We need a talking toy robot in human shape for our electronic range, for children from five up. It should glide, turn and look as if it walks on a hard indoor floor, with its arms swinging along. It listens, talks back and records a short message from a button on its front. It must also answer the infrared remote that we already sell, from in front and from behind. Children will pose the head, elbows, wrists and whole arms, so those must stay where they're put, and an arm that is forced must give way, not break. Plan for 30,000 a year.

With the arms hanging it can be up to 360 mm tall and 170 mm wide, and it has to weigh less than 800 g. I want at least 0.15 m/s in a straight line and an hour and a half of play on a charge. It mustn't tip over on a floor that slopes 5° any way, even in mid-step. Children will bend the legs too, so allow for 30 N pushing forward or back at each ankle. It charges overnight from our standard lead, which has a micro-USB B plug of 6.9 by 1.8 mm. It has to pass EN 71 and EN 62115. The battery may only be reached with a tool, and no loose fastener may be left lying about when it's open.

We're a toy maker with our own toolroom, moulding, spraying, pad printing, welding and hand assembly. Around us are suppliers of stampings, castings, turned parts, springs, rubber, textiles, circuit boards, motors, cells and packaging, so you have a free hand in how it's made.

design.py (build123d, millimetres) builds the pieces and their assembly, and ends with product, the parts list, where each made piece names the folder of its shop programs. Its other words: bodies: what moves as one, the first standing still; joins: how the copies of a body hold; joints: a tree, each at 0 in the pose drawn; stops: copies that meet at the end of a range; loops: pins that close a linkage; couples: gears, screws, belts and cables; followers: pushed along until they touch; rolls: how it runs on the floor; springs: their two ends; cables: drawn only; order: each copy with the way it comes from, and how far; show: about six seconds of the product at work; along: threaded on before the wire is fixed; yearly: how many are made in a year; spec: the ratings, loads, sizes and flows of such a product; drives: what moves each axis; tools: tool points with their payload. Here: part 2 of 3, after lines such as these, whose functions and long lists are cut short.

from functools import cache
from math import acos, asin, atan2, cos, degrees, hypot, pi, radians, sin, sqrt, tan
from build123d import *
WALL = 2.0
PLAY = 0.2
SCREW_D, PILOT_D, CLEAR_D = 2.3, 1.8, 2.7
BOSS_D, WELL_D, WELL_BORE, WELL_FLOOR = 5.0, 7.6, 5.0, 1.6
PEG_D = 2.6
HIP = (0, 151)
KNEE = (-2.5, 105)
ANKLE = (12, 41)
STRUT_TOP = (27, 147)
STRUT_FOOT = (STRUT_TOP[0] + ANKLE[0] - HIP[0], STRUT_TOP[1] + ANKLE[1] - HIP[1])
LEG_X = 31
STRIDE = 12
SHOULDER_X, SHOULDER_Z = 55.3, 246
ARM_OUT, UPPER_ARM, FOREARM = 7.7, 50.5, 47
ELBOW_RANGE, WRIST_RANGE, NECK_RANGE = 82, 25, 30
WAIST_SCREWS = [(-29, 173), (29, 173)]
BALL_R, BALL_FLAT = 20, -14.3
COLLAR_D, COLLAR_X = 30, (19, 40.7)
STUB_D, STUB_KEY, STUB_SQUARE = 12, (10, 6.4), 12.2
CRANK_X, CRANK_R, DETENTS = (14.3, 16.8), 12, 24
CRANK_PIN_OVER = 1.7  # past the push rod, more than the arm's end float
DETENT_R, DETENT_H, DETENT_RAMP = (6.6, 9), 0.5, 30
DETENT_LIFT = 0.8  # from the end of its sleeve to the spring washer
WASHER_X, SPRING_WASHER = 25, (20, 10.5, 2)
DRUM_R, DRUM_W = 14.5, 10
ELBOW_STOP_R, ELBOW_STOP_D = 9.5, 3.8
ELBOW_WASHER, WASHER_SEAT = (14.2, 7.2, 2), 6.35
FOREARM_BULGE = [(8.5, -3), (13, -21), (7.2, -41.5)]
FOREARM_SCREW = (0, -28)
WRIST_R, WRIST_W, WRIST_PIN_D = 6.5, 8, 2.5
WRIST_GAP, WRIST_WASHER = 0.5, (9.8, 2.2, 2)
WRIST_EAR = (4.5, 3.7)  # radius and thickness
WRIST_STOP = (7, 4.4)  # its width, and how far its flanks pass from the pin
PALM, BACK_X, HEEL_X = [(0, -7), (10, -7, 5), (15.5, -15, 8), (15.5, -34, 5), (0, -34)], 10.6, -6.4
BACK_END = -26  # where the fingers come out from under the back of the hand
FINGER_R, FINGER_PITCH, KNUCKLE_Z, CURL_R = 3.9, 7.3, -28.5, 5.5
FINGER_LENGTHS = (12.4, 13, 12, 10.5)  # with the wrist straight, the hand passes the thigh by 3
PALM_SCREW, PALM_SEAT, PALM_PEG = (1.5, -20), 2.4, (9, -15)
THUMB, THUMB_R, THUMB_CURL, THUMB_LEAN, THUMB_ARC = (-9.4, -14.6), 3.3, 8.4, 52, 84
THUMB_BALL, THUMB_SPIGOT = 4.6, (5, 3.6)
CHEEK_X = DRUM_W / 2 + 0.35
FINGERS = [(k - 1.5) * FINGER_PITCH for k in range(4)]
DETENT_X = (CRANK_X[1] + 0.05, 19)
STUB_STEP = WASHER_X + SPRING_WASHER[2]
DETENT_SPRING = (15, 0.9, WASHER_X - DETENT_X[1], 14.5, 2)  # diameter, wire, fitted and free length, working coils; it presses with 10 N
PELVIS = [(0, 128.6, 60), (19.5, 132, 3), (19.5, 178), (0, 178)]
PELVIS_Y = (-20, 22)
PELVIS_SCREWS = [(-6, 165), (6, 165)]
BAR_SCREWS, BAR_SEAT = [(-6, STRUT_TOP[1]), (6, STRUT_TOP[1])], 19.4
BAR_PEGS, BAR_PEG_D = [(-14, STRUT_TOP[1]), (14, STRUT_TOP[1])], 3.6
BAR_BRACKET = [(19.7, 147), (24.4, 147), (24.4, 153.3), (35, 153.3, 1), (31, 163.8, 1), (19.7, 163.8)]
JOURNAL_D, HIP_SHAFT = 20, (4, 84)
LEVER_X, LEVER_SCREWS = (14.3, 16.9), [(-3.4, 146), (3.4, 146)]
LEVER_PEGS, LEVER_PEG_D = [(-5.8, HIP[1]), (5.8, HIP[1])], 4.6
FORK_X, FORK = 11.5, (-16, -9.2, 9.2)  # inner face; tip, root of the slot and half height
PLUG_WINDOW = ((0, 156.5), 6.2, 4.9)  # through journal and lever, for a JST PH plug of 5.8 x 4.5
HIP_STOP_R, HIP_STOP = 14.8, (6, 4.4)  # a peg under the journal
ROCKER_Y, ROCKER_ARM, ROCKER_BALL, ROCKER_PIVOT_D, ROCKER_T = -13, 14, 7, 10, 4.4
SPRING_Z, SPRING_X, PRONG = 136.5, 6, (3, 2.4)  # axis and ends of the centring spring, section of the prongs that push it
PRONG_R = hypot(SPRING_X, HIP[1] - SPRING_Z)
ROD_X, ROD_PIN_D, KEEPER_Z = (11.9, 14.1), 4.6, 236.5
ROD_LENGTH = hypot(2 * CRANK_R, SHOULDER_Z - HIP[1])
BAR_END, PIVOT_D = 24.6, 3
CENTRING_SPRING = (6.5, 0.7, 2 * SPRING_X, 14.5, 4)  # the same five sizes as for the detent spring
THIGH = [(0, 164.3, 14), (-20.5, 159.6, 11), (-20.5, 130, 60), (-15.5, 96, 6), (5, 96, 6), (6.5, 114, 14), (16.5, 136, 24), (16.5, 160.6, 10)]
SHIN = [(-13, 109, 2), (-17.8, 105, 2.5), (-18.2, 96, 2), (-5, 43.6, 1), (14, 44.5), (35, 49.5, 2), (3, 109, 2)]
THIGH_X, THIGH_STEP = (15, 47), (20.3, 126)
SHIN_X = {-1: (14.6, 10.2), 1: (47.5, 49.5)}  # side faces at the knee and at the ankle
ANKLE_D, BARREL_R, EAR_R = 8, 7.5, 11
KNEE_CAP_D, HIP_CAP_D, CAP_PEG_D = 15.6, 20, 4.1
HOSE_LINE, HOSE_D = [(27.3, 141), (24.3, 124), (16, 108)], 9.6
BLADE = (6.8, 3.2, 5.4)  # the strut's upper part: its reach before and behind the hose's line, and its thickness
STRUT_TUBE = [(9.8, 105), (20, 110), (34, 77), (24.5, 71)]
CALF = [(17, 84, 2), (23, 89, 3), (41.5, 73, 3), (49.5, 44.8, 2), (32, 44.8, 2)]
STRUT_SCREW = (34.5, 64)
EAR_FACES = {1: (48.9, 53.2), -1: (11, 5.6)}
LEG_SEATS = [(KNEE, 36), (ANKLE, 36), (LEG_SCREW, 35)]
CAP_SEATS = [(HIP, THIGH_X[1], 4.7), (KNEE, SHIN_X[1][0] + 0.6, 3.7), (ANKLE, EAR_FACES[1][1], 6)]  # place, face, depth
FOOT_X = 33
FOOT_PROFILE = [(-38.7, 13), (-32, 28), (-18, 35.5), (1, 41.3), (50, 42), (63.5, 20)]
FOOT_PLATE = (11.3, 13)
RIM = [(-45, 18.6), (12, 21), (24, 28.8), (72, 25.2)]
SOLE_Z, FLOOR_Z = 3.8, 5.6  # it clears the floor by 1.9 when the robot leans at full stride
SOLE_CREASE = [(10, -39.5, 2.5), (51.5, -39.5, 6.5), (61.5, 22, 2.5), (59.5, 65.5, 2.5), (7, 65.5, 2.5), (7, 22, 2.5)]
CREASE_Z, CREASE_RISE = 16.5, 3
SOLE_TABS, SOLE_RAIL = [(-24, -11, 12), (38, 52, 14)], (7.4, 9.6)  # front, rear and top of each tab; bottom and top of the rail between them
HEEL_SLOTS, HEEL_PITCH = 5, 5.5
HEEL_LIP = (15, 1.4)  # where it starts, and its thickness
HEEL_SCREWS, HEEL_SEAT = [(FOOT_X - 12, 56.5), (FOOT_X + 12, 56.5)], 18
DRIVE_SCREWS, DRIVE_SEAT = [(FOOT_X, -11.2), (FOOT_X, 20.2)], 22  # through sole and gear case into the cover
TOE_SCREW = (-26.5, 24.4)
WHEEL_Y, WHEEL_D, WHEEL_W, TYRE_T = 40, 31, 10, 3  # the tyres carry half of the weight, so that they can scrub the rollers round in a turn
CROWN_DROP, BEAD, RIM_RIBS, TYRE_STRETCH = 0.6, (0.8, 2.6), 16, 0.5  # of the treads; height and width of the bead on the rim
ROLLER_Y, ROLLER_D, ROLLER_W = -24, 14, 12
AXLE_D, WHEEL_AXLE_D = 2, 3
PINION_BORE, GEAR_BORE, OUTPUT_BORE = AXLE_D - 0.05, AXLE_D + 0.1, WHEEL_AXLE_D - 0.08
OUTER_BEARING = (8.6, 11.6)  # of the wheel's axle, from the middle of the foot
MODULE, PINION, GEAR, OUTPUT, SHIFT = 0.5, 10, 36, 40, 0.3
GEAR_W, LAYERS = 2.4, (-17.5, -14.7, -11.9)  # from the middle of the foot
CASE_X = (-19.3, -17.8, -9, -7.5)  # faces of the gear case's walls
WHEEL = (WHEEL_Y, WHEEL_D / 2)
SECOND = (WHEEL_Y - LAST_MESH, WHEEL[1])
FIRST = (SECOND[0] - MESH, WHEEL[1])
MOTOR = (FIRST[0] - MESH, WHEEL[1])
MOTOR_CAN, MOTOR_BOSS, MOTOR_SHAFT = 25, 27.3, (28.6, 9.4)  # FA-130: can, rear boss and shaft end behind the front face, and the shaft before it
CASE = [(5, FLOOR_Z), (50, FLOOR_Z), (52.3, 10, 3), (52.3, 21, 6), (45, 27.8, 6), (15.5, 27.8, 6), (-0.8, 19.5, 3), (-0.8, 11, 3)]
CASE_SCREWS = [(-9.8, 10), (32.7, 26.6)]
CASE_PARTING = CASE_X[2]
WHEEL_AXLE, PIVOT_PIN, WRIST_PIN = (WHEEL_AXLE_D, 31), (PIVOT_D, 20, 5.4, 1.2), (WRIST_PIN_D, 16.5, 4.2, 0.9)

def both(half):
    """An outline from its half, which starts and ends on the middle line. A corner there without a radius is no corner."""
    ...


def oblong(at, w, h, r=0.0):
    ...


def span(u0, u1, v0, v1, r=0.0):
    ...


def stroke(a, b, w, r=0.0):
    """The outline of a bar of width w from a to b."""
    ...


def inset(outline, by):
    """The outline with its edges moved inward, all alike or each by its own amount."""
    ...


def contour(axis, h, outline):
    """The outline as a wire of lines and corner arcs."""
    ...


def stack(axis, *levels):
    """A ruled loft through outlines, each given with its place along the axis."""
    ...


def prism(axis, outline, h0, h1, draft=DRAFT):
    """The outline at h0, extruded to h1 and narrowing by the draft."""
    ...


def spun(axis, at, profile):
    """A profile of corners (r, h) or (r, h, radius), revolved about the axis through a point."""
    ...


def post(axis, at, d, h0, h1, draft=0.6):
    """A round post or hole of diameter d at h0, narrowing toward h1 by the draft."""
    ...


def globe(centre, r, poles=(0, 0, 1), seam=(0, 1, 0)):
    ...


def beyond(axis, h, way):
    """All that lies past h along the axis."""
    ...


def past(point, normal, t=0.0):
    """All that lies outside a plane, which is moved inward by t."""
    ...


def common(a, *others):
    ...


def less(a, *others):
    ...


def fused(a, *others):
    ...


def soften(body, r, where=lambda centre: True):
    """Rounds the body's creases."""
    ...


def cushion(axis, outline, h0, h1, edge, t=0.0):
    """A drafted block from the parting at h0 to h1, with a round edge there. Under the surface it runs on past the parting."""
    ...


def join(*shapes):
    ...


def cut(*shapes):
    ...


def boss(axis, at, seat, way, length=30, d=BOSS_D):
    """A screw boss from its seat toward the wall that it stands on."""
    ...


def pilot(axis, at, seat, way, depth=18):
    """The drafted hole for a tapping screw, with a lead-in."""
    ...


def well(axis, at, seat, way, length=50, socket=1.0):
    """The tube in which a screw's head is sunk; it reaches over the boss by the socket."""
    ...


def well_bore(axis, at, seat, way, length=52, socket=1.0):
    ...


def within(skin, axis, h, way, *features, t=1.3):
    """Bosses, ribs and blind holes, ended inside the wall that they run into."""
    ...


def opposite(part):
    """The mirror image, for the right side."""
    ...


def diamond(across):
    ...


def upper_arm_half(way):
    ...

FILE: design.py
def make_right_upper_arm_front():
    return opposite(upper_arm_half(-1))


def make_right_upper_arm_rear():
    return opposite(upper_arm_half(1))


def wrist_lug(t=0.0):
    w, r = WRIST_W / 2 - t, WRIST_R - t
    return spun("y", (0, -FOREARM), [(0, -w - 0.15), (r, -w + 0.15, 0 if t else 1), (r, w - 0.15, 0 if t else 1), (0, w + 0.15)])


@cache
def forearm(way, t=0.0):
    """Muscle, elbow cheek and wrist lug; the origin is the elbow."""
    top, widest, end = FOREARM_BULGE
    with BuildPart() as muscle:
        with BuildSketch(Plane.XZ):
            with BuildLine():
                ThreePointArc((top[0] - t, top[1]), (widest[0] - t, widest[1]), (end[0] - 0.7 * t, end[1] + t))
                Polyline((end[0] - 0.7 * t, end[1] + t), (0, end[1] + t - 0.4), (0, top[1] + 0.5), (top[0] - t, top[1]))
            make_face()
        revolve(axis=Axis.Z)
    r = DRUM_R - t
    cheek = spun("x", (0, 0), [(0, way * 3), (r + 0.05, way * 3), (r, way * (9.2 - 0.8 * t), 3 - t), (7, way * (11.2 - t), 20), (0, way * (11.4 - t))])
    neck = [post("z", (0, 0), WRIST_W - 2 * t - 0.8, -FOREARM + 2, end[1] + 4, 0)] if t else []
    return fused(muscle.part.solid().rotate(Axis.Z, 90), cheek, wrist_lug(t), *neck)


def drum_room(t=0.0):
    return post("x", (0, 0), 2 * (DRUM_R + 0.5 + t), -CHEEK_X - t, CHEEK_X + t, 0)


def wrist_hole():
    return post("y", (0, -FOREARM), WRIST_PIN_D + PLAY, -5.5, 5.5, 0)


def wrist_stop(way):
    """A wedge on the lug, whose flank lies flat in the hand's notch at the end of the range."""
    (width, flank), end = WRIST_STOP, radians(WRIST_RANGE)
    corners = [(way * (flank - r * sin(end)) / cos(end), -FOREARM - r) for r in (5.6, 9.4)]
    return prism("y", [*corners, (0, corners[1][1]), (0, corners[0][1])], -width / 2, width / 2, 0)


def elbow_stop(way):
    """A peg on three ribs."""
    ribs = [prism("x", outline, way * CHEEK_X, way * 12, -0.5) for outline in (oblong((0, ELBOW_STOP_R), 10, 1.4), span(-0.7, 0.7, ELBOW_STOP_R, DRUM_R))]
    return fused(post("x", (0, ELBOW_STOP_R), ELBOW_STOP_D, way * 3.2, way * 12, -0.6), *ribs).rotate(Axis.X, ELBOW_RANGE / 2)


@cache
def forearm_half(way):
    skin = lambda t: forearm(way, t)
    seats = [((0, 0), 2.5), (FOREARM_SCREW, 2.5)]
    with BuildPart() as half:
        join(common(skin(0.0), beyond("x", 0, way)), wrist_stop(way))
        cut(skin(1.8), drum_room(), wrist_hole())
        inner = [spun("x", (0, 0), [(5.3, way * WASHER_SEAT), (6.8, way * WASHER_SEAT), (6.9, way * 12), (5.2, way * 12)]), elbow_stop(way)]  # the washer's seat
        if way > 0:
            hub = spun("x", (0, 0), [(0, 2.5), (BOSS_D / 2, 2.5), (BOSS_D / 2, 3.6), (WELL_D / 2, 3.6), (WELL_D / 2 + 0.1, 12), (0, 12)])
            join(*within(skin, "x", 3, 1, *inner, hub, boss("x", *seats[1], 1), t=1.1))
            cut(pilot("x", *seats[0], 1, 7.7), pilot("x", *seats[1], 1, 8.6))
        else:
            join(*within(skin, "x", -3, -1, *inner, *(well("x", *seat, -1, 20) for seat in seats), t=1.1))
            cut(*(well_bore("x", *seat, -1) for seat in seats))
    return half.part


def make_left_forearm_outer():
    return forearm_half(1)


def make_left_forearm_inner():
    return forearm_half(-1)


def make_right_forearm_outer():
    return opposite(forearm_half(1))


def make_right_forearm_inner():
    return opposite(forearm_half(-1))


def flat_washer(outer, bore, thickness):
    with BuildPart() as washer:
        with BuildSketch():
            Circle(outer / 2)
            Circle(bore / 2, mode=Mode.SUBTRACT)
        extrude(amount=thickness)
    return washer.part


def make_elbow_washer():
    """Of firm foam, stretched onto the forearm's hub and squeezed by a third; two keep the forearm where a hand has set it."""
    return flat_washer(*ELBOW_WASHER)


def make_wrist_washer():
    """Of rubber. Two are shut tightly into the forearm's lug and grip the wrist pin, so that the hand stays as it is set."""
    return flat_washer(*WRIST_WASHER)


def knuckles(t=0.0):
    """The four fingers where they curl, as one ribbed roll; the origin of a hand is the wrist pin."""
    r, ends = FINGER_R - t, FINGERS[-1] + FINGER_R - t
    with BuildPart() as roll:
        with BuildSketch(Plane.XY):
            Polygon((0, -ends - 0.3), (CURL_R, -ends + 0.05), (CURL_R, ends - 0.05), (0, ends + 0.3), align=None)
            if t:
                Polygon((0, -FINGERS[-1]), (CURL_R + r - 1.6, -FINGERS[-1]), (CURL_R + r - 1.6, FINGERS[-1]), (0, FINGERS[-1]), align=None)
            else:
                with Locations([(CURL_R, y) for y in FINGERS]):
                    Circle(r)
        revolve(axis=Axis.Y)
    return roll.part.solid().rotate(Axis.Y, 180).moved(Pos(0, 0, KNUCKLE_Z))


def wrist_ear(s):
    """A whole ear of the hand's back, on a web that spreads into the hand."""
    (r, thick), side, top = WRIST_EAR, WRIST_W / 2 + WRIST_GAP, PALM[0][1]
    ear = spun("y", (0, 0), [(0, s * (side - 0.1)), (r, s * (side + 0.1)), (r, s * (side + thick - 0.1), 1), (0, s * (side + thick + 0.1))])
    section = [(s * (side + 0.2), -1), (s * (side + thick - 0.6), -1), (s * (side + thick + 3.4), -11), (s * (side + 0.2), -11)]
    flare = prism("y", [(-3.8, -1.5), (3.8, -1.5), (7.6, -10.4), (0, -10.4), (0, top), (-5.8, top + 0.2)], 0, s * 20, 0)
    return fused(ear, common(fused(prism("x", section, 0, 8), prism("x", section, 0, -8)), flare))


def wrist_notch():
    """The forearm's stop swings in it."""
    width, flank = WRIST_STOP
    return prism("x", span(-width / 2 - 0.3, width / 2 + 0.3, -9.8, -6), -flank - 0.03, flank + 0.03, 0)


def pin_bore(far=9.5):
    """Closed all round in both ears; the pin's knurl bites into it."""
    return post("y", (0, 0), WRIST_PIN_D - 0.06, -9.5, far, 0)


def hand_plate(t=0.0):
    """The back of the hand, which falls toward the wrist."""
    return less(cushion("x", both(PALM), 0, BACK_X, 4.5, t), past((BACK_X, 0, -14), (1, 0, 0.62), t), past((0, 0, BACK_END), (0.02, 0, -1), t))


@cache
def hand(way, t=0.0):
    if way < 0:
        return less(cushion("x", inset(both(PALM), 0.3), 0, HEEL_X, 2.4, t), past((HEEL_X, 0, -15), (-1, 0, -0.54), t))
    return fused(hand_plate(t), common(knuckles(t), beyond("x", -bool(t), 1)))


@cache
def make_left_hand_back():
    skin = lambda t: hand(1, t)
    guard = [oblong((0, -21), 26, 5, 2.4), *(oblong((y, -16), 3.2, 9, 1.5) for y in (-7.6, 0, 7.6))]
    with BuildPart() as back:
        join(skin(0.0), *(wrist_ear(s) for s in (1, -1)))
        join(*(common(prism("x", outline, 6, 13, 2), Pos(0.7, 0, 0) * hand_plate()) for outline in guard))
        cut(common(skin(1.7), beyond("x", 0, 1)))
        join(*within(skin, "x", 1, 1, boss("x", PALM_SCREW, PALM_SEAT, 1), boss("x", PALM_PEG, 0, 1)))
        cut(pilot("x", PALM_SCREW, PALM_SEAT, 1, 7), post("x", PALM_PEG, PEG_D + 0.15, 0, 7), wrist_notch(), pin_bore())
    return back.part


def thumb_seat():
    """Where the head of the thumb's screw bears, inside the hand."""
    return HEEL_X + THUMB_SPIGOT[1] + WELL_FLOOR


@cache
def make_left_palm():
    skin = lambda t: hand(-1, t)
    tip_z, (across, depth) = KNUCKLE_Z - CURL_R, THUMB_SPIGOT
    with BuildPart() as palm:
        join(skin(0.0), prism("x", span(-14.7, 14.7, tip_z, -15), 0, -1.7, 0), prism("x", span(FINGERS[0], FINGERS[-1], tip_z - 1.2, tip_z + 1.2), 0, -7))
        join(*(spun("x", (y, tip_z), [(0, 0), (FINGER_R, 0), (3.3, -reach, 3.2), (0, -reach - 0.01)]) for y, reach in zip(FINGERS, FINGER_LENGTHS)))
        cut(skin(1.7), *(spun("x", (y, tip_z), [(0, 1), (2.2, 1), (1.7, 1.9 - reach, 1.4), (0, 1.8 - reach)]) for y, reach in zip(FINGERS, FINGER_LENGTHS)))
        join(*within(skin, "x", -0.5, -1, well("x", PALM_SCREW, PALM_SEAT, -1, 10), post("x", PALM_PEG, PEG_D, 3, -8, -0.5)))
        join(post("x", THUMB, 2 * THUMB_BALL + 0.4, thumb_seat(), HEEL_X))
        cut(well_bore("x", PALM_SCREW, PALM_SEAT, -1), wrist_notch(), post("x", THUMB, CLEAR_D, 0, HEEL_X, 0))
        cut(prism("x", [(THUMB[0] + y, THUMB[1] + z) for y, z in diamond(across + 0.15)], HEEL_X, HEEL_X + depth + 0.1, 0.6))
    return palm.part


def make_right_hand_back():
    return opposite(make_left_hand_back())


def make_right_palm():
    return opposite(make_left_palm())


@cache
def make_left_thumb():
    """Its ball stands on the palm at x = 0, keyed by a square spigot and screwed from inside the hand. It is cored from the side of the fingers."""
    (across, depth), lean = THUMB_SPIGOT, radians(THUMB_LEAN)
    hub = Axis((THUMB_CURL * cos(lean), 0, -THUMB_CURL * sin(lean)), (0, -1, 0))
    root = Rot(0, THUMB_LEAN - 90, 0)
    with BuildPart() as thumb:
        with BuildSketch(Plane(root * Plane.YZ.location)):
            Circle(THUMB_R)
        revolve(axis=hub, revolution_arc=THUMB_ARC)
        for turn, r in ((0, THUMB_BALL), (THUMB_LEAN + 4, THUMB_R + 0.2), (THUMB_ARC, THUMB_R + 0.1)):
            join(globe((0, 0, 0), r, poles=(1, 0, 0), seam=(0, 0, 1)).moved(root).rotate(hub, turn))
        cut(post("x", (0, 0), 2 * THUMB_BALL + 1.2, 0, 6, 0))
        join(prism("x", diamond(across), 0, depth, 0.6))
        groove = Face(contour("x", 0, [(-1.3, -1.2, 0.8), (5, -1.4), (5, 1.4), (-1.3, 1.2, 0.8)])).moved(root)
        cut(Solid.revolve(groove, THUMB_ARC - 30, hub).rotate(hub, 36), pilot("x", (0, 0), depth, -1, 6.9))
    return thumb.part


def make_right_thumb():
    return opposite(make_left_thumb())


def make_collar():
    """The arm's bearing, 13.5 long; its bore tapers as the stub does, with a play of 0.2 all along. Its axis is z, which is x on the robot."""
    r, (start, end), foot = COLLAR_D / 2, COLLAR_X, STUB_STEP + PLAY
    bore = (STUB_D + PLAY) / 2
    least = bore - (end - foot) * tan(radians(0.5))
    with BuildPart() as collar:
        join(spun("z", (0, 0), [(r - 1.9, start), (r + 1.6, start), (r + 1.6, start + 1.7), (r, start + 1.7), (r - 0.25, end, 1.2), (bore + 0.4, end), (bore, end - 0.4), (least, foot), (least + 1.7, foot), (bore + 1.8, end - WALL), (r - 2.15, end - WALL)]))
    return collar.part


def keyed(d, across, h0, h1, draft=0.5):
    """A round with two flats, along z."""
    return common(post("z", (0, 0), d, h0, h1, draft), prism("z", span(-across / 2, across / 2, -d, d), h0, h1, draft))


def make_stub():
    """The shoulder's axle. Its axis is z, which is x on the robot."""
    face, step, end = SHOULDER_X + BALL_FLAT, STUB_STEP, 11.3
    with BuildPart() as stub:
        join(post("z", (0, 0), 19, face + 2.6, face + 4.4, 0), prism("z", diamond(STUB_SQUARE), face + 2.6, face, 0), post("z", (0, 0), STUB_D, face, step, 0.5))
        join(keyed(*STUB_KEY, step, CRANK_X[1] + 0.3), post("z", (0, 0), 5.4, CRANK_X[1] + 0.3, end, 0.5))
        cut(spun("z", (0, 0), [(0, face + 5), (4.1, face + 5), (3.9, step + 2), (1.7, step + 2), (1.5, 20.5), (0, 20.5)]), pilot("z", (0, 0), end, 1, 7.5))
    return stub.part


def detent_ridges(z, count, clear=0.0):
    """Radial ridges, their tips pointing down at z."""
    height = DETENT_H + 0.05
    half = height / tan(radians(DETENT_RAMP))
    ridge = prism("x", [(0, z), (half, z + height), (-half, z + height)], DETENT_R[0] - clear, DETENT_R[1] + clear, 0)
    return [ridge.rotate(Axis.Z, k * 360 / count) for k in range(count)]


def rod_pin(axis, at, over=PLAY):
    """The pin for a push rod's eye, with a lead-in; it points to the middle of the robot."""
    r, root, tip = ROD_PIN_D / 2, CRANK_X[0], ROD_X[0] - over
    return spun(axis, at, [(0, root), (r, root), (r, tip + 0.4), (r - 0.4, tip), (1, tip), (0.95, root - 0.3), (0, root - 0.3)])


def rod_keeper(s, tip, z, height):
    """A rib of a rear shell that keeps a push rod on its pin. Its slanted tip, at y = tip, pushes the rod home as the shell goes on."""
    face = ROD_X[0] - 0.45
    rib = prism("y", span(s * (face - 1.4), s * face, z - height / 2, z + height / 2), tip - 1, 30, -0.5)
    return less(rib, past((s * face, tip, z), (s, -0.8, 0)))


def make_crank():
    """The push rod rocks it, and its ring of notches takes the arm along. Its axis is z, its pin lies on +x."""
    inner, outer = CRANK_X
    with BuildPart() as crank:
        with BuildSketch(Plane.XY.offset(inner)):
            Circle(DETENT_R[1] + 0.6)
            with Locations((CRANK_R / 2, 0)):
                SlotCenterToCenter(CRANK_R, 7.2)
        extrude(amount=outer - inner)
        join(post("z", (0, 0), 8.6, inner, 11.3, 0), rod_pin("z", (CRANK_R, 0), CRANK_PIN_OVER))
        cut(post("z", (0, 0), 5.6, 11, 18, 0), *detent_ridges(outer - DETENT_H, DETENTS, 0.2))
    return crank.part


def make_detent():
    """It slides on the stub's flats, and the spring presses its ridges into the crank. When the arm is pulled, its sleeve stops on the spring washer."""
    face, back = DETENT_X
    with BuildPart() as ring:
        join(post("z", (0, 0), 2 * DETENT_R[1] + 0.4, face, back, 0), post("z", (0, 0), 12.6, back, WASHER_X - DETENT_LIFT), *detent_ridges(face - DETENT_H, 4))
        cut(keyed(STUB_KEY[0] + PLAY, STUB_KEY[1] + PLAY, WASHER_X, face - 1))
    return ring.part


def coil(outer, wire, length, *_):
    """The room that a coil spring takes as fitted."""
    with BuildPart() as spring:
        with BuildSketch():
            Circle(outer / 2)
            Circle(outer / 2 - wire, mode=Mode.SUBTRACT)
        extrude(amount=length)
    return spring.part


def make_detent_spring():
    return coil(*DETENT_SPRING)


def make_push_rod():
    """From the hip lever to the shoulder crank."""
    with BuildPart() as rod:
        with BuildSketch():
            with Locations((ROD_LENGTH / 2, 0)):
                Rectangle(ROD_LENGTH, 4.6)
            with Locations((0, 0), (ROD_LENGTH, 0)):
                Circle(4.2)
                Circle(ROD_PIN_D / 2 + 0.1, mode=Mode.SUBTRACT)
        extrude(amount=ROD_X[1] - ROD_X[0])
        join(stack("z", (0, span(21, ROD_LENGTH - 18, -0.8, 0.8)), (-2.4, span(25, ROD_LENGTH - 22, -0.7, 0.7))))  # rib against buckling
    return rod.part


# ================================================================ pelvis
@cache
def pelvis(way, t=0.0):
    depth = PELVIS_Y[way > 0]
    block = prism("y", inset(both(PELVIS), t), -way * bool(t), depth - way * t, 0.7)
    rounding = prism("x", inset([(PELVIS_Y[0] - 0.01, 200), (PELVIS_Y[0] - 0.01, 146, 30), (PELVIS_Y[0] + 2.5, 127.5, 7), (PELVIS_Y[1] - 2.5, 127.5, 7), (PELVIS_Y[1] + 0.01, 146, 30), (PELVIS_Y[1] + 0.01, 200)], t + 0.02), -30, 30, 0)
    return common(block, rounding)


def pelvis_openings():
    """The bearings of the legs' journals, the windows that end the stride, and the way up for rods and wires."""
    (length, width), end = HIP_STOP, radians(STRIDE)
    reach = HIP_STOP_R * sin(end) + (length - width) / 2 * cos(end) + width / 2 + 0.03
    windows = [prism("y", oblong((s * 19, HIP[1] - HIP_STOP_R + 0.25), 4.2, width + 1.1), 0, way * reach, 0.6) for s in (1, -1) for way in (1, -1)]
    return [post("x", HIP, JOURNAL_D + 0.3, -21, 21, 0), *windows, prism("z", [(-15.6, 0), (-15.3, -12), (15.3, -12), (15.6, 0), (15.3, 14), (-15.3, 14)], 175, 179, 0)]


def prong_band(y0, y1, play=0.0):
    """The ring about the rocker's pivot on which its prongs swing. As a slot it has play, and widens toward y1."""
    near, far = PRONG[1] / 2 + play, PRONG[1] / 2 + 1.4 * play
    return spun("y", (0, 0), [(PRONG_R - near, y0), (PRONG_R + near, y0), (PRONG_R + far, y1), (PRONG_R - far, y1)])


def rocker_post():
    """It stands on the front wall, and its forked end rests on the hip shaft."""
    (y, z), r = HIP, HIP_SHAFT[0] / 2 + 0.1
    fork = prism("x", [(y - r, z - r, r - 0.05), (y + 1.4, z - r), (y + 3, z - r - 0.7), (y + 3, z + r + 0.7), (y + 1.4, z + r), (y - r, z + r, r - 0.05)], -6, 6, 0)
    return less(boss("y", (0, z), y + 2.6, -1, d=ROCKER_PIVOT_D - 0.3), fork, post("y", (0, z), 5.2, y + 3, PELVIS_Y[0] + WALL + 1))


def spring_cage():
    """The centring spring stands between its end walls, whose slots let the rocker's prongs pass."""
    r = CENTRING_SPRING[0] / 2 + 0.15
    mouth, floor = ROCKER_Y + r - 0.5, ROCKER_Y - r - 0.1
    pocket = span(-SPRING_X, SPRING_X, SPRING_Z - r, SPRING_Z + r)
    cage = prism("y", span(-SPRING_X - 2.2, SPRING_X + 2.2, 129, SPRING_Z + r + 1.5), mouth, -22, -0.5)
    room = stack("y", (floor, pocket), (mouth - 0.6, inset(pocket, -0.05)), (mouth + 0.1, inset(pocket, -0.7)))
    return less(cage, room, common(Pos(0, 0, HIP[1]) * prong_band(floor, mouth + 1, 0.25), beyond("z", HIP[1], -1)))


def pelvis_half(way):
    skin = lambda t: pelvis(way, t)
    with BuildPart() as half:
        join(skin(0.0), *(prism("y", span(s * 18.4, s * 33.4, 168.4, 177.4, 0), 0, way * 1.8, 0) for s in (1, -1)))  # ears under the torso's screws
        cut(skin(WALL), *pelvis_openings(), *(post("y", p, CLEAR_D, -2, 2, 0) for p in WAIST_SCREWS))
        if way > 0:
            join(*within(skin, "y", 0, 1, *(rod_keeper(s, CRANK_R - 3.4, HIP[1], 10) for s in (1, -1)), *(well("y", p, -6, 1) for p in PELVIS_SCREWS), *(boss("y", p, BAR_SEAT, 1) for p in BAR_SCREWS)))
            cut(*(well_bore("y", p, -6, 1) for p in PELVIS_SCREWS), *(post("y", p, CLEAR_D, 19, 23, 0) for p in BAR_SCREWS), *(post("y", p, BAR_PEG_D + 0.1, 19, 23, 0) for p in BAR_PEGS))
        else:
            shoulder = boss("y", (0, HIP[1]), ROCKER_Y - ROCKER_T / 2 - PLAY, -1, d=ROCKER_PIVOT_D + 2.4)
            join(*within(skin, "y", 0, -1, *(boss("y", p, -6, -1) for p in PELVIS_SCREWS), rocker_post(), less(shoulder, post("y", (0, HIP[1]), 7, 0, -30, 0)), spring_cage()))
            cut(*(pilot("y", p, -6, -1, 12.6) for p in PELVIS_SCREWS))
    return half.part


def make_pelvis_front():
    return pelvis_half(-1)


def make_pelvis_rear():
    return pelvis_half(1)


def make_cross_bar():
    """The upper pivot of both struts, hollowed from the front, pegged to the pelvis and screwed from inside it."""
    (y, z), face = STRUT_TOP, PELVIS_Y[1]
    with BuildPart() as bar:
        join(spun("x", STRUT_TOP, [(0, -BAR_END - 0.1), (4.4, -BAR_END + 0.1), (4.4, BAR_END - 0.1), (0, BAR_END + 0.1)]))
        join(prism("y", span(-16.6, 16.6, z - 4.3, z + 4.3), y, face), *(post("y", p, BAR_PEG_D, face + 0.5, face - WALL, 0) for p in BAR_PEGS))
        join(*(prism("y", [(s * x, *rest) for x, *rest in BAR_BRACKET], y, y - 2.6, 0) for s in (1, -1)))
        cut(*(prism("y", span(a, b, z - 2.5, z + 2.5), face - 1, y + 2.2) for a, b in ((-11.6, -8.6), (-3.4, 3.4), (8.6, 11.6))))
        cut(*(post("x", STRUT_TOP, PIVOT_D - 0.04, s * 14.2, s * 26, 0) for s in (1, -1)), *(pilot("y", p, face, 1, 7.4) for p in BAR_SCREWS))
    return bar.part

@cache
def make_left_hip_lever():
    """Pegged and screwed to the leg's journal: a fork for the rocker in front, a pin for the push rod behind."""
    (inner, outer), (y, z), (tip, root, high), jaw = LEVER_X, HIP, FORK, (ROCKER_BALL + PLAY) / 2
    slot = both([(0, root), (jaw, root, 2.5), (jaw, tip + 1.2), (jaw + 1.2, tip - 0.5), (0, tip - 0.5)])
    with BuildPart() as lever:
        with BuildSketch(Plane.YZ.offset(inner)):
            with Locations(HIP):
                Circle(JOURNAL_D / 2 + 1.3)
            with Locations((y + CRANK_R / 2, z)):
                SlotCenterToCenter(CRANK_R, 7.2)
            with Locations(HIP):
                Circle(HIP_SHAFT[0] / 2 + 0.1, mode=Mode.SUBTRACT)
        extrude(amount=outer - inner)
        join(prism("x", [(tip, z - jaw - 3, 1.5), (root, z - high, 3), (root + 3, z - high, 1), (root + 3, z + high, 1), (root, z + high, 3), (tip, z + jaw + 3, 1.5)], FORK_X, outer, 0))
        join(*(post("x", p, LEVER_PEG_D, outer, outer + WELL_FLOOR, 0) for p in LEVER_PEGS), *(post("x", p, BOSS_D, inner, 10.4) for p in LEVER_SCREWS), rod_pin("x", (y + CRANK_R, z)))
        cut(prism("x", [(v, z + u, *r) for u, v, *r in slot], FORK_X - 1, 18, 0), prism("x", oblong(*PLUG_WINDOW, 0.5), 13, 18, 0), *(pilot("x", p, outer, -1, 7) for p in LEVER_SCREWS))
    return lever.part


def make_right_hip_lever():
    return opposite(make_left_hip_lever())


def make_rocker():
    """It makes one leg go back as the other goes forward. Either prong of its tail pushes the centring spring off its seat. Its axis is y."""
    half, hub, rear = ROCKER_T / 2, ROCKER_PIVOT_D / 2 + 3.5, -ROCKER_Y - HIP_SHAFT[0] / 2 - 0.3
    tail, reach = CENTRING_SPRING[0] / 2 + 0.35, SPRING_X + PRONG[0]
    with BuildPart() as rocker:
        with BuildSketch(Plane.XZ):
            Circle(hub)
            Polygon(*both([(0, -7.4), (4, -7.4), (FORK_X, -2.6), (ROCKER_ARM, -2), (ROCKER_ARM, 2), (FORK_X, 2.6), (4, 7.4), (0, 7.4)]), align=None)
        extrude(amount=half, both=True)
        join(*(common(globe((s * ROCKER_ARM, 0, 0), ROCKER_BALL / 2, poles=(1, 0, 0), seam=(0, 0, 1)), beyond("x", s * LEVER_X[1], -s)) for s in (1, -1)))
        join(post("y", (0, 0), ROCKER_PIVOT_D + 4.4, half, rear), common(post("y", (0, 0), 2 * hub, half, tail, 0), prism("y", span(-3.5, 3.5, -hub - 1, 0), 0, tail, 0)))
        join(prism("y", span(-3.5, 3.5, -PRONG_R, -6), tail, tail + 3, 0), common(prong_band(tail, tail + 3), prism("y", span(-reach, reach, -20, 0), 0, 9, 0)))
        join(*(common(prong_band(0.4 - tail, tail), prism("y", span(s * SPRING_X, s * reach, -20, 0), tail, -tail, 0.5)) for s in (1, -1)))
        cut(post("y", (0, 0), ROCKER_PIVOT_D + 0.35, -half - 0.5, rear + 0.5), *(post("y", (s * ROCKER_ARM, 0), 2.2, 0, way * 4, -0.6) for s in (1, -1) for way in (1, -1)))
    return rocker.part


def make_centring_spring():
    return coil(*CENTRING_SPRING)


# ================================================================ legs: thigh and shin are one shell, parted at LEG_X
@cache
def thigh(way, t=0.0):
    face, outline = THIGH_X[way > 0] - way * t, inset(THIGH, t)
    bevel = [k - 0.5 * t for k in (3.5, 6, 5.5, 1.5, 1.5, 2.5, 3, 3)]
    body = stack("x", (LEG_X - way * bool(t), outline), (face - way * (6.5 - 0.5 * t), inset(outline, 0.2)), (face, inset(outline, bevel)))
    body = body if t else soften(body, 3.5, lambda c: abs(c.X - LEG_X) > 0.1)
    if way < 0:
        x, z = THIGH_STEP
        body = less(body, prism("y", inset([(5, z - 9), (x, z + 2), (x, 180), (5, 180)], -t), -40, 40, 0))
    return body


@cache
def shin(way, t=0.0):
    knee, ankle = SHIN_X[way]
    outline = inset([p[:2] for p in SHIN], [t if k not in (3, 4) else -2 * t for k in range(7)])
    body = prism("x", outline, LEG_X - way * bool(t), LEG_X + way * 24)
    kneecap = past((LEG_X + way * 12.5, -17.8, 102), (way, -1.1, 0.1), t)
    return less(body, past((knee, 0, KNEE[1]), (way * (KNEE[1] - ANKLE[1]), 0, way * (ankle - knee)), t), past((LEG_X + way * 9, -18, 96), (way * 0.62, -0.76, -0.145), t), kneecap)


def knee_pad(way):
    """The false pivot at the knee."""
    face = SHIN_X[way][0]
    top = face + way * (0.6 if way > 0 else 2.4)
    return spun("x", KNEE, [(0, LEG_X), (8.25, LEG_X), (8, top, 0.4 if way > 0 else 2.4), (0, top)])


def ankle_ear(way, t=0.0):
    under, top = EAR_FACES[way]
    return spun("x", ANKLE, [(0, under - way * 3 * bool(t)), (EAR_R - 1.6 * t, under - way * 3 * bool(t)), (EAR_R - 0.5 - 1.6 * t, top - way * t, (1 if way > 0 else 4.5) if not t else 0), (0, top - way * t)])


@cache
def leg(way, t=0.0):
    if t:
        return fused(thigh(way, t), shin(way, t), ankle_ear(way, t))
    away = lambda c: abs(c.X - LEG_X) > 0.1
    return fused(thigh(way), soften(shin(way), 0.8, lambda c: away(c) and c.Z > 51), knee_pad(way), ankle_ear(way))


def leg_openings(way, t=0.0):
    """The groove for the strut and the room for the foot's barrel; both are open to the parting."""
    groove = [(7.3, 120), (6.9, 92), (12, 86), (12.3, 38), (-12.3, 38), (-12, 86), (-6.9, 92), (-7.3, 120)]
    behind = prism("x", [(1.5, 107), (22, 62), (22, 38), (45, 38), (45, 107)], 0, 60, 0)
    slot = common(prism("y", inset([(LEG_X + x, z) for x, z in groove], -t), -5, 45, 0), behind)
    return [slot, post("x", ANKLE, 2 * (BARREL_R + 0.4 + t), LEG_X - way, EAR_FACES[way][0] + way * 0.7, 0)]


@cache
def leg_half(way):
    skin = lambda t: leg(way, t)
    ankle, others = LEG_SEATS[1], LEG_SEATS[::2]
    with BuildPart() as half:
        join(skin(0.0))
        cut(skin(WALL), *leg_openings(way))
        if way > 0:
            join(post("x", ANKLE, ANKLE_D - 0.1, 44.6, EAR_FACES[1][1] - 1, -0.55), boss("x", *ankle, 1, 10))
            join(*within(skin, "x", LEG_X, 1, boss("x", HIP, 35, 1, d=7.6), post("x", KNEE, 7.4, 43.6, 50, -0.6), *(boss("x", *seat, 1) for seat in others)))
            cut(*(pilot("x", *seat, 1, depth) for seat, depth in zip(LEG_SEATS, (7.2, 9, 10.4))), post("x", HIP, HIP_SHAFT[0] + 0.35, 34, THIGH_X[1] - CAP_SEATS[0][2], 0.55))
            cut(*(post("x", at, CAP_PEG_D + 0.1, face, face - depth, 0.55) for at, face, depth in CAP_SEATS))
        else:
            root = THIGH_STEP[0] + 1
            join(post("x", HIP, JOURNAL_D, root, LEVER_X[1]), post("x", HIP, JOURNAL_D + 2.4, root, PELVIS[2][0] + 0.3, 0))  # journal and shoulder
            join(prism("x", oblong((HIP[0], HIP[1] - HIP_STOP_R), *HIP_STOP, HIP_STOP[1] / 2), root, 17.7, 0))
            join(well("x", *ankle, -1, ankle[1] - EAR_FACES[-1][1] - 1), *within(skin, "x", LEG_X, -1, *(well("x", *seat, -1) for seat in others)))
            cut(post("x", HIP, JOURNAL_D - 2.6, 24, LEVER_X[1] + WELL_FLOOR), *(well_bore("x", *seat, -1) for seat in LEG_SEATS))
            cut(post("x", HIP, HIP_SHAFT[0] + PLAY, 15, 20, 0), prism("x", oblong(*PLUG_WINDOW, 0.5), 15, 20, 0))
            cut(*(post("x", p, LEVER_PEG_D + 0.1, 15, 20, 0) for p in LEVER_PEGS), *(post("x", p, CLEAR_D, 15, 20, 0) for p in LEVER_SCREWS))
    return half.part


def make_left_leg_outer():
    return leg_half(1)


def make_left_leg_inner():
    return leg_half(-1)


def make_right_leg_outer():
    return opposite(leg_half(1))


def make_right_leg_inner():
    return opposite(leg_half(-1))


def cap(d, height, boss_d, lift, peg):
    """A domed cap with a raised (or sunk) middle, glued in by its peg."""
    with BuildPart() as dome:
        with BuildSketch(Plane.XZ):
            with BuildLine():
                TangentArc((boss_d / 2 + 0.2, height), (d / 2, 0.9), tangent=(1, -0.15))
                r = CAP_PEG_D / 2
                Polyline((d / 2, 0.9), (d / 2 + 0.02, 0), (r, 0), (r - (peg - 0.4) * tan(radians(0.55)), 0.4 - peg), (r - 0.3, -peg), (0, -peg), (0, height + lift), (boss_d / 2, height + lift), (boss_d / 2 + 0.2, height))
            make_face()
        revolve(axis=Axis.Z)
    return dome.part


def make_hip_cap():
    return cap(HIP_CAP_D, 2.6, 8.4, -1.2, 4.4)


def make_knee_cap():
    return cap(KNEE_CAP_D, 1.9, 7, 0.4, 3.4)


def make_ankle_cap():
    return cap(2 * EAR_R - 2.4, 2.3, 7.6, 0.4, 4.4)


def hose_arc():
    return Edge.make_three_point_arc(*((0, y, z) for y, z in HOSE_LINE))


def blade_section(radius, way, grown=0.0):
    """Half of the blade's section, as a profile about the centre of the hose's arc."""
    front, back, half = BLADE[0] + grown, BLADE[1] + grown, BLADE[2] / 2 + grown
    return [(radius - front, 0), (radius + back, 0), (radius + back, way * half, half - 0.05), (radius - front, way * half, 0.8)]


@cache
def strut(way, t=0.0):
    """Calf and tube, parted at x = 0. The top of the tube is solid, as the root of the blade."""
    calf = inset(CALF, t)
    calf = stack("x", (-way * bool(t), calf), (way * (6.5 - 0.4 * t), inset(calf, 0.15)), (way * (10.6 - t), inset(calf, [k - 0.2 * t for k in (0.5, 3.5, 4.5, 0.5, 0.5)])))
    calf = less(calf, past((way * 6.4, 23, 88), (way * 1.5, -0.36, 0.93), t))
    tube = cushion("x", [(*p, 3.9) for p in STRUT_TUBE], 0, way * 6, 3.5, t)
    return fused(calf, less(tube, beyond("z", 100, 1) if t else past(hose_arc() @ 1, Vector(0.02 * way, 0, 0) - hose_arc() % 1, 0.1)))


def strut_half(way):
    skin = lambda t: strut(way, t)
    arc = hose_arc()
    with BuildPart() as half:
        join(skin(0.0))
        blade = spun("x", (arc.arc_center.Y, arc.arc_center.Z), blade_section(arc.radius, way))
        join(common(blade, prism("x", [(11.4, 101), (35, 101), (35, 146), (22.5, 146), (18.4, 128), (9.6, 111)], -3, 3, 0)))
        join(post("x", STRUT_TOP, 11, 0, way * 6), post("x", STRUT_FOOT, 9, 0, way * 6), prism("x", stroke(STRUT_FOOT, (40.5, 46), 7), 0, way * 4.4))
        cut(skin(1.7), *(post("x", p, PIVOT_D + PLAY, 0, way * 7, -0.6) for p in (STRUT_TOP, STRUT_FOOT)))
        if way > 0:
            join(*within(skin, "x", 0, 1, well("x", STRUT_SCREW, 0, 1, 12), t=1.1))
            cut(well_bore("x", STRUT_SCREW, 0, 1), post("x", STRUT_TOP, 6, 4.4, 7, 0))
        else:
            join(*within(skin, "x", 0, -1, boss("x", STRUT_SCREW, 0, -1), t=1.1))
            cut(pilot("x", STRUT_SCREW, 0, -1, 9.3), post("x", STRUT_TOP, 6, -4.4, -7, 0))
    return half.part


def make_strut_lid():
    return strut_half(1)


def make_strut_body():
    return strut_half(-1)


def hose_frame():
    """The hose's arc: its radius, its half angle, and the place of a half that is drawn about z with its middle on +x."""
    arc = hose_arc()
    middle = (arc @ 0.5 - arc.arc_center).normalized()
    return arc.radius, degrees(arc.length / arc.radius) / 2, Plane(arc @ 0.5, x_dir=middle, z_dir=(1, 0, 0)).location


def make_hose_half():
    """Two of them close round the back of the strut's blade as a ribbed hose."""
    radius, half, _ = hose_frame()
    ribs, hub = 13, Axis((-radius, 0, 0), (0, 0, 1))
    with BuildPart() as hose:
        with BuildSketch(Plane.XZ):
            Circle(HOSE_D / 2 - 0.5)
        revolve(axis=hub, revolution_arc=2 * half)
        rib = spun("y", (0, 0), [(0, -0.95), (HOSE_D / 2, -0.7, 0.55), (HOSE_D / 2, 0.7, 0.55), (0, 0.95)])
        join(*(rib.rotate(hub, (k + 0.5) * 2 * half / ribs) for k in range(ribs)))
        cut(beyond("z", 0, -1), spun("z", (-radius, 0), blade_section(radius, 1, 0.05)))
    return hose.part


# ================================================================ feet
def rim_top(lift=0.0):
    """All that lies under the joint of sole and cover."""
    return prism("x", [*((y, z + lift) for y, z in RIM), (RIM[-1][0], -5), (RIM[0][0], -5)], -5, 70, 0)


@cache
def foot(t=0.0):
    """The cover as it would be if it ran on into the sole and past its side plate."""
    outline = [(FOOT_PROFILE[0][0] - 1.3, 10), *FOOT_PROFILE[1:-1], (FOOT_PROFILE[-1][0] + 6, 10)]
    block = prism("x", inset(outline, t), 5, 65, 0)
    flanks = [((49.3, -36, 19), (1, -0.155, 0.29)), ((56.3, 12, 21), (1, 0.012, 0.2)), ((43, -18, 35.5), (0.62, -0.29, 0.73)), ((46, -36, 19), (0.6, -0.68, 0.44))]
    return less(block, *(past(point, normal, t) for point, normal in flanks))


def barrel(t=0.0):
    return spun("x", ANKLE, [(0, 5), (BARREL_R - t, 5), (BARREL_R - t, EAR_FACES[1][0] - 0.3 - t - 0.1), (0, EAR_FACES[1][0] - 0.3 - t)])


def ear_recess(t=0.0):
    y, z = ANKLE
    floor = EAR_FACES[1][0] - 0.3
    recess = prism("x", inset([(y - 12, 60), (y - 11.5, z - 11.5, 11), (y + 11.5, z - 11.5, 11), (y + 12, 60)], -t), floor - t, 66, 0)
    return recess.rotate(Axis((floor, 0, z - 11), (0, 1, 0)), -0.7)


@cache
def foot_cover(t=0.0):
    body = foot(t) if t else soften(foot(), 1.0, lambda c: c.X > 6 and c.Z > 10.5)
    return less(fused(body, barrel(t)), ear_recess(t))


def toe_slide_holes():
    """What the side core on the inner side forms."""
    return [pilot("x", TOE_SCREW, 15.3, 1, 7.6), post("x", STRUT_FOOT, PIVOT_D + 0.1, 12, 40.4, 0)]


def outer_bearing(side):
    """A forked rib over the free end of the wheel's axle. Both feet have the same drive, so it lies outward in the left one and inward in the right."""
    (y, z), r, (x0, x1) = WHEEL, WHEEL_AXLE_D / 2 + 0.1, (FOOT_X + side * x for x in OUTER_BEARING)
    slot = [(y - r - 0.9, z - 3.1), (y - r, z - 1.5), (y - r, z + r, r - 0.05), (y + r, z + r, r - 0.05), (y + r, z - 1.5), (y + r + 0.9, z - 3.1)]
    return less(prism("z", span(x0, x1, y - 3.8, y + 3.8), z - 3, 44, -0.5), prism("x", slot, 0, 60, 0))


def heel_lip():
    """Under the cover's edge, it fills the sole's mouth round the heel and locates the cover there."""
    start, thickness = HEEL_LIP
    return less(common(sole(WALL + PLAY), rim_top(), prism("z", span(FOOT_PLATE[1], 65, start, 70), 15, 35, 0)), rim_top(-thickness), foot(WALL))


def cover_part(side):
    y, z = STRUT_FOOT
    with BuildPart() as cover:
        join(foot_cover())
        cut(foot_cover(WALL), rim_top(), beyond("x", FOOT_PLATE[1], -1))
        join(heel_lip())
        inner = [outer_bearing(side), *(boss("z", p, DRIVE_SEAT, 1) for p in DRIVE_SCREWS)]
        inner += [prism("z", span(x - 1.1, x + 1.1, ROLLER_Y - 2.4, ROLLER_Y + 2.4), ROLLER_D / 2 + 1.1, 40, -0.5) for x in (FOOT_X - 7.7, FOOT_X + 7.7)]  # they hold the roller's axle down
        inner += [prism("z", span(x0, x1, y - 3.6, y + 3.6), z - 3.6, 44, -0.5) for x0, x1 in ((22.6, 24.6), (37.4, 42))]  # cheeks for the strut's pin
        inner.append(prism("z", span(15.3, 23.2, TOE_SCREW[0] - 2.1, TOE_SCREW[0] + 2.1), TOE_SCREW[1] - 2.2, 36, -0.5))
        join(*within(foot_cover, "z", 24, 1, *inner), *within(foot_cover, "z", 26.6, 1, *(boss("z", p, HEEL_SEAT, 1) for p in HEEL_SCREWS)))
        cut(*within(foot_cover, "z", 24, 1, *(pilot("z", p, DRIVE_SEAT, 1, 20) for p in DRIVE_SCREWS), t=1.2), *(pilot("z", p, HEEL_SEAT, 1, 9) for p in HEEL_SCREWS))
        cut(prism("z", span(24.6, 37.4, y - 6, y + 7), 39, 44, 0), prism("z", span(22, 27, 15.5, 22.5), 39, 50, 0))  # for the strut, and for the motor's plug
        cut(post("x", ANKLE, ANKLE_D + 0.3, 44, 50, 0), *toe_slide_holes())
    return cover.part


def make_left_foot_cover():
    return cover_part(1)


def make_right_foot_cover():
    return opposite(cover_part(-1))


@cache
def make_left_foot_plate():
    outer, inner = FOOT_PLATE
    with BuildPart() as plate:
        join(common(fused(foot(), barrel()), prism("x", span(-50, 80, 0, 60), outer, inner, 0)))
        cut(rim_top())
        join(post("x", TOE_SCREW, 7, inner, 15.3, 0), post("x", STRUT_FOOT, 5.6, inner, 15.8, 0), post("x", ANKLE, 10.6, inner, inner + 2.4, 0))
        cut(well_bore("x", TOE_SCREW, 15.3, -1, socket=0), post("x", STRUT_FOOT, PIVOT_D + 0.1, 14, 17, 0), post("x", ANKLE, ANKLE_D + 0.4, 10, 17, 0))
    return plate.part


def make_right_foot_plate():
    return opposite(make_left_foot_plate())


CREASE = Pos(0, 0, CREASE_Z) * Rot(CREASE_RISE, 0, 0)  # the plane of the sole's widest line, and its parting


@cache
def sole(t=0.0):
    floor = contour("z", SOLE_Z + t * (FLOOR_Z - SOLE_Z) / WALL, inset(SOLE_CREASE, [k + 0.8 * t for k in (6.5, 3.2, 3.4, 4.5, 3.4, 3)]))
    if t:
        mouth = inset(SOLE_CREASE, [k + 0.8 * t for k in (3.2, 3, 3.2, 3.2, 3.2, 2.8)])
        return Solid.make_loft([floor, contour("z", 0, mouth).moved(CREASE), contour("z", 18, inset(mouth, [-0.35, -0.35, -0.35, -1.3, -0.35, -0.35])).moved(CREASE)], ruled=True)
    top = contour("z", 12, inset(SOLE_CREASE, [7, 4, 4.2, 5, 3.6, 3.6])).moved(CREASE)
    return Solid.make_loft([floor, contour("z", 0, SOLE_CREASE).moved(CREASE), top], ruled=True)


def sole_openings():
    """For wheel and roller."""
    return [oblong((FOOT_X, WHEEL_Y), WHEEL_W + 1.6, 25.4), oblong((FOOT_X, ROLLER_Y), ROLLER_W + 0.8, ROLLER_D + 0.4)]


def drive_room(side):
    """A trough in the floor for the output gear, and a groove in the wall for the end of the motor's shaft. Both feet have the same drive."""
    x, end = FOOT_X + side * (LAYERS[0] + GEAR_W / 2), FOOT_X + side * (CASE_X[3] + MOTOR_SHAFT[0] + 0.8)
    trough = common(post("x", WHEEL, MODULE * OUTPUT + 1.4, x - 1.7, x + 1.7, 0), beyond("z", FLOOR_Z + 0.01, -1))
    return [trough, prism("z", span(end - side * 3, end, MOTOR[0] - 1.7, MOTOR[0] + 1.7), MOTOR[1] - 2, 24, -0.5)]


def flank(outline, lift):
    """A patch of the sole's outer side, raised or sunk by the lift."""
    patch, face = prism("x", outline, 50, 66, 0), Pos(lift, 0, 0) * sole()
    return common(patch, face) if lift > 0 else less(patch, face)


def sole_part(side):
    root, cap = FLOOR_Z - 0.5, FOOT_X + side * (CASE_X[3] + MOTOR_CAN + PLAY)
    with BuildPart() as tray:
        join(common(sole(), rim_top()))
        join(*(flank(span(front, rear, SOLE_Z + 0.8, top, 0.6), 1.1) for front, rear, top in SOLE_TABS), flank(span(SOLE_TABS[0][1] - 1, SOLE_TABS[1][0] + 1, *SOLE_RAIL), 0.6))
        cut(*(flank(stroke((25.5 + HEEL_PITCH * k, 19.8 + 0.3 * k), (29.5 + HEEL_PITCH * k, 26 - 0.4 * k), 2.6), -0.8) for k in range(HEEL_SLOTS)))
        cut(sole(WALL), *drive_room(side))
        join(*(post("z", p, WELL_D, HEEL_SEAT + 1, root, -0.6) for p in HEEL_SCREWS), *(post("z", p, WELL_D, DRIVE_SEAT - WALL, root, -0.6) for p in DRIVE_SCREWS))
        join(*(prism("z", span(FOOT_X + s * 6.4, FOOT_X + s * 13.6, ROLLER_Y - 2.6, ROLLER_Y + 2.6), root, 9.4) for s in (1, -1)))  # the roller's bearings
        join(*(common(prism("z", span(cap, cap + side * 8, y - 0.7, y + 0.7), 16, root, -0.5), sole(WALL / 2)) for y in (MOTOR[0] - 7, MOTOR[0] + 7)))  # behind the motor's end cap
        cut(prism("x", [(ROLLER_Y - 1.05, 6, 1), (ROLLER_Y + 1.05, 6, 1), (ROLLER_Y + 1.1, 12), (ROLLER_Y - 1.1, 12)], FOOT_X - 12.2, FOOT_X + 12.2, 0))
        cut(prism("z", span(FOOT_X - 9, FOOT_X + 9, ROLLER_Y - 2.8, ROLLER_Y + 2.8), ROLLER_D / 2 + 1, 12, 0))
        cut(*(prism("z", outline, 2, FLOOR_Z + 0.01, 0) for outline in sole_openings()))
        cut(*(well_bore("z", p, HEEL_SEAT, -1, 22) for p in HEEL_SCREWS), *(well_bore("z", p, DRIVE_SEAT - WALL, -1, 22, socket=0) for p in DRIVE_SCREWS))
    return tray.part


def make_left_sole():
    return sole_part(1)


def make_right_sole():
    return opposite(sole_part(-1))


# ================================================================ wheel drive: x = 0 is the middle of the foot
def case_room(t=0.0):
    outline = inset(CASE, [-1] + [1.4 - t] * 7)
    return prism("x", outline, CASE_PARTING + 1, CASE_X[1] - t)


def make_gear_case():
    (front, top), end = CASE_SCREWS, CASE_PARTING - 8.2
    with BuildPart() as case:
        join(prism("x", CASE, CASE_PARTING, CASE_X[0]), post("x", top, BOSS_D, CASE_PARTING, end))
        cut(less(case_room(), post("x", top, BOSS_D - 0.3, CASE_PARTING, CASE_X[0], -0.6)))
        join(post("x", front, BOSS_D, CASE_PARTING, end), prism("x", stroke(front, (0, 12.5), 1.6), CASE_PARTING, end, 0.5))
        join(post("x", FIRST, 3.9, LAYERS[1] - 0.3, CASE_X[1] - 0.5, -0.6), *(post("x", p, 5, CASE_X[0], CASE_X[0] - 1.3) for p in (FIRST, SECOND)))
        cut(*(pilot("x", p, CASE_PARTING, -1, 7.1) for p in CASE_SCREWS), post("x", WHEEL, WHEEL_AXLE_D + 0.1, CASE_X[0] - 1, LAYERS[1], 0))
        cut(*(post("x", p, AXLE_D + 0.1, LAYERS[1], CASE_X[0] - 0.2, 0.55) for p in (FIRST, SECOND)))
    return case.part


def motor_section(t=0.0):
    """The can of a 130 motor, 20 over its rounds and 15 over its flats."""
    return lambda h0, h1, draft: common(post("x", MOTOR, 20 + 2 * t, h0, h1, draft), prism("x", oblong(MOTOR, 30, 15 + 2 * t), h0, h1, draft))


def make_gear_case_lid():
    inner, outer = CASE_X[2:]
    with BuildPart() as lid:
        join(prism("x", CASE, inner, outer, 0), motor_section(1.4)(inner, outer + 13, 0.6), post("x", WHEEL, 6.4, outer, -WHEEL_W / 2 - 0.3, 0))
        for _, y in DRIVE_SCREWS:
            join(prism("x", span(*sorted((y - 4, y + 4, MOTOR[0]))[::2], DRIVE_SEAT - WALL, DRIVE_SEAT), outer - 0.5, 3.6, 0.5))
        join(prism("x", span(DRIVE_SCREWS[0][1] - 4.4, MOTOR[0], FLOOR_Z + 1.4, DRIVE_SEAT + 0.5), inner, outer, 0), post("x", CASE_SCREWS[1], BOSS_D, inner, outer, 0))
        join(*(post("x", p, 5, outer, outer + 1.3) for p in (FIRST, SECOND)))
        cut(motor_section(0.1)(outer, outer + 14, -0.5), post("x", MOTOR, 6.5, inner - 1, outer + 1, 0))
        cut(*(prism("z", [(-1.35, y - 1.35, 1.3), (5, y - 1.45), (5, y + 1.45), (-1.35, y + 1.35, 1.3)], DRIVE_SEAT - 3, DRIVE_SEAT + 1, 0) for _, y in DRIVE_SCREWS))
        cut(*(post("x", p, CLEAR_D, inner - 1, outer + 1, 0) for p in CASE_SCREWS), post("x", WHEEL, WHEEL_AXLE_D + 0.1, inner - 1, 0, 0))
        cut(*(post("x", p, AXLE_D + 0.1, inner - 1, outer + 0.2, 0) for p in (FIRST, SECOND)))
    return lid.part


def gear_outline(teeth, shift):
    """Involute teeth, 20 degrees, with a tooth on +x."""
    pitch = MODULE * teeth / 2
    base, tip, root = pitch * cos(radians(20)), pitch + MODULE * (0.95 + shift), pitch - MODULE * (1.25 - shift)
    involute = lambda r: tan(acos(base / max(r, base))) - acos(base / max(r, base))
    half = lambda r: (MODULE * (pi / 2 + 2 * shift * tan(radians(20))) - 0.06) / (2 * pitch) + involute(pitch) - involute(r)
    at = lambda r, a: (r * cos(a), r * sin(a))
    edges = []
    for k in range(teeth):
        a, middle = 2 * pi * k / teeth, (tip + max(root, base)) / 2
        rising, falling = ([at(r, a + s * half(r)) for r in (root, middle, tip)] for s in (-1, 1))
        edges += [Edge.make_three_point_arc(*rising), Edge.make_line(rising[2], falling[2]), Edge.make_three_point_arc(*falling[::-1])]
        edges.append(Edge.make_line(falling[0], at(root, a + 2 * pi / teeth - half(root))))
    return Face(Wire(edges))


def toothed(teeth, z0, z1):
    return Solid.extrude(gear_outline(teeth, SHIFT if teeth == PINION else -SHIFT).moved(Pos(0, 0, z0)), (0, 0, z1 - z0))


def make_pinion():
    with BuildPart() as pinion:
        join(toothed(PINION, 0, GEAR_W + 0.5))
        cut(post("z", (0, 0), PINION_BORE, -1, 4, 0))
    return pinion.part


def compound_gear(spacer):
    """The large gear stands on z = 0 with its pinion under it, in the next layer."""
    step = LAYERS[1] - LAYERS[0]
    with BuildPart() as gear:
        join(toothed(GEAR, 0, GEAR_W), toothed(PINION, -step - 0.1, 0), post("z", (0, 0), 3.8, GEAR_W, GEAR_W + spacer, 0))
        cut(post("z", (0, 0), GEAR_BORE, -4, 7, 0))
    return gear.part


def make_first_gear():
    return compound_gear(0.3)


def make_second_gear():
    return compound_gear(3.1)


def make_output_gear():
    with BuildPart() as gear:
        join(toothed(OUTPUT, 0, GEAR_W), post("z", (0, 0), 5.6, -0.2, CASE_X[2] - LAYERS[0] - 0.15, 0.5))
        cut(post("z", (0, 0), OUTPUT_BORE, -1, 10, 0))
    return gear.part


def spool(d, w, bore, hub_d, drop=0.1):
    """A rim on a web and a hub, cored from both ends. The rim falls to its edges by the drop."""
    r, h = d / 2, w / 2
    side = [(bore / 2, h), (hub_d / 2, h), (hub_d / 2 + 0.1, 0.8), (r - drop - 1.5, 0.8), (r - drop - 1.4, h), (r - drop, h)]
    return spun("z", (0, 0), [*side, crest(r, h, drop), *((a, -b) for a, b in reversed(side))])


def crest(r, h, drop):
    """The corner that rounds a tread of half width h to radius r in its middle."""
    return r + drop / 3, 0, 0.38 * h**2 / drop


def bead(r):
    height, width = BEAD
    return spun("z", (0, 0), [(r - 0.6, -width / 2 - 0.4), (r + height, -width / 2 + 0.4, 0.3), (r + height, width / 2 - 0.4, 0.3), (r - 0.6, width / 2 + 0.4)])


def make_wheel():
    """The bead keeps the tyre on, and the ribs bite into it and drive it."""
    r, bore = WHEEL_D / 2 - TYRE_T, WHEEL_AXLE_D - 0.08
    rib = [(r - 0.5, -0.7), (r + 0.45, -0.3), (r + 0.45, 0.3), (r - 0.5, 0.7)]
    with BuildPart() as wheel:
        join(spool(2 * r, WHEEL_W, bore, 6), bead(r), post("z", (0, 0), 6, WHEEL_W / 2, OUTER_BEARING[0] - 0.5))
        join(*(prism("z", rib, 0, s * (WHEEL_W / 2 - 0.6)).rotate(Axis.Z, (k + 0.5) * 360 / RIM_RIBS) for s in (1, -1) for k in range(RIM_RIBS)))
        cut(post("z", (0, 0), bore, 0, 10, 0))
    return wheel.part


def make_tyre():
    """Crowned, since the robot leans as it strides."""
    r, h, bore = WHEEL_D / 2, WHEEL_W / 2 - 0.4, WHEEL_D / 2 - TYRE_T - TYRE_STRETCH
    with BuildPart() as tyre:
        join(spun("z", (0, 0), [(bore, -h), (r - CROWN_DROP, -h, 0.5), crest(r, h, CROWN_DROP), (r - CROWN_DROP, h, 0.5), (bore, h)]))
        cut(bead(bore))
    return tyre.part


def make_roller():
    with BuildPart() as roller:
        join(spool(ROLLER_D, ROLLER_W, AXLE_D + 0.1, 4.8, CROWN_DROP))
    return roller.part


# ================================================================ steel pins
def steel_pin(d, length, head_d=0.0, head_h=0.0):
    """Cut from wire, with chamfered ends. The shank runs from z = 0 down; a head stands on z = 0."""
    r = d / 2
    top = [(head_d / 2, 0), (head_d / 2, head_h, head_h * 0.6), (0, head_h)] if head_d else [(r - 0.2, 0), (0, 0)]
    with BuildPart() as pin:
        join(spun("z", (0, 0), [(0, -length), (r - 0.2, -length), (r, 0.3 - length), (r, 0 if head_d else -0.3), *top]))
    return pin.part


def make_wheel_axle():
    return steel_pin(*WHEEL_AXLE)


def make_hip_shaft():
    return steel_pin(*HIP_SHAFT)


def make_pivot_pin():
    return steel_pin(*PIVOT_PIN)
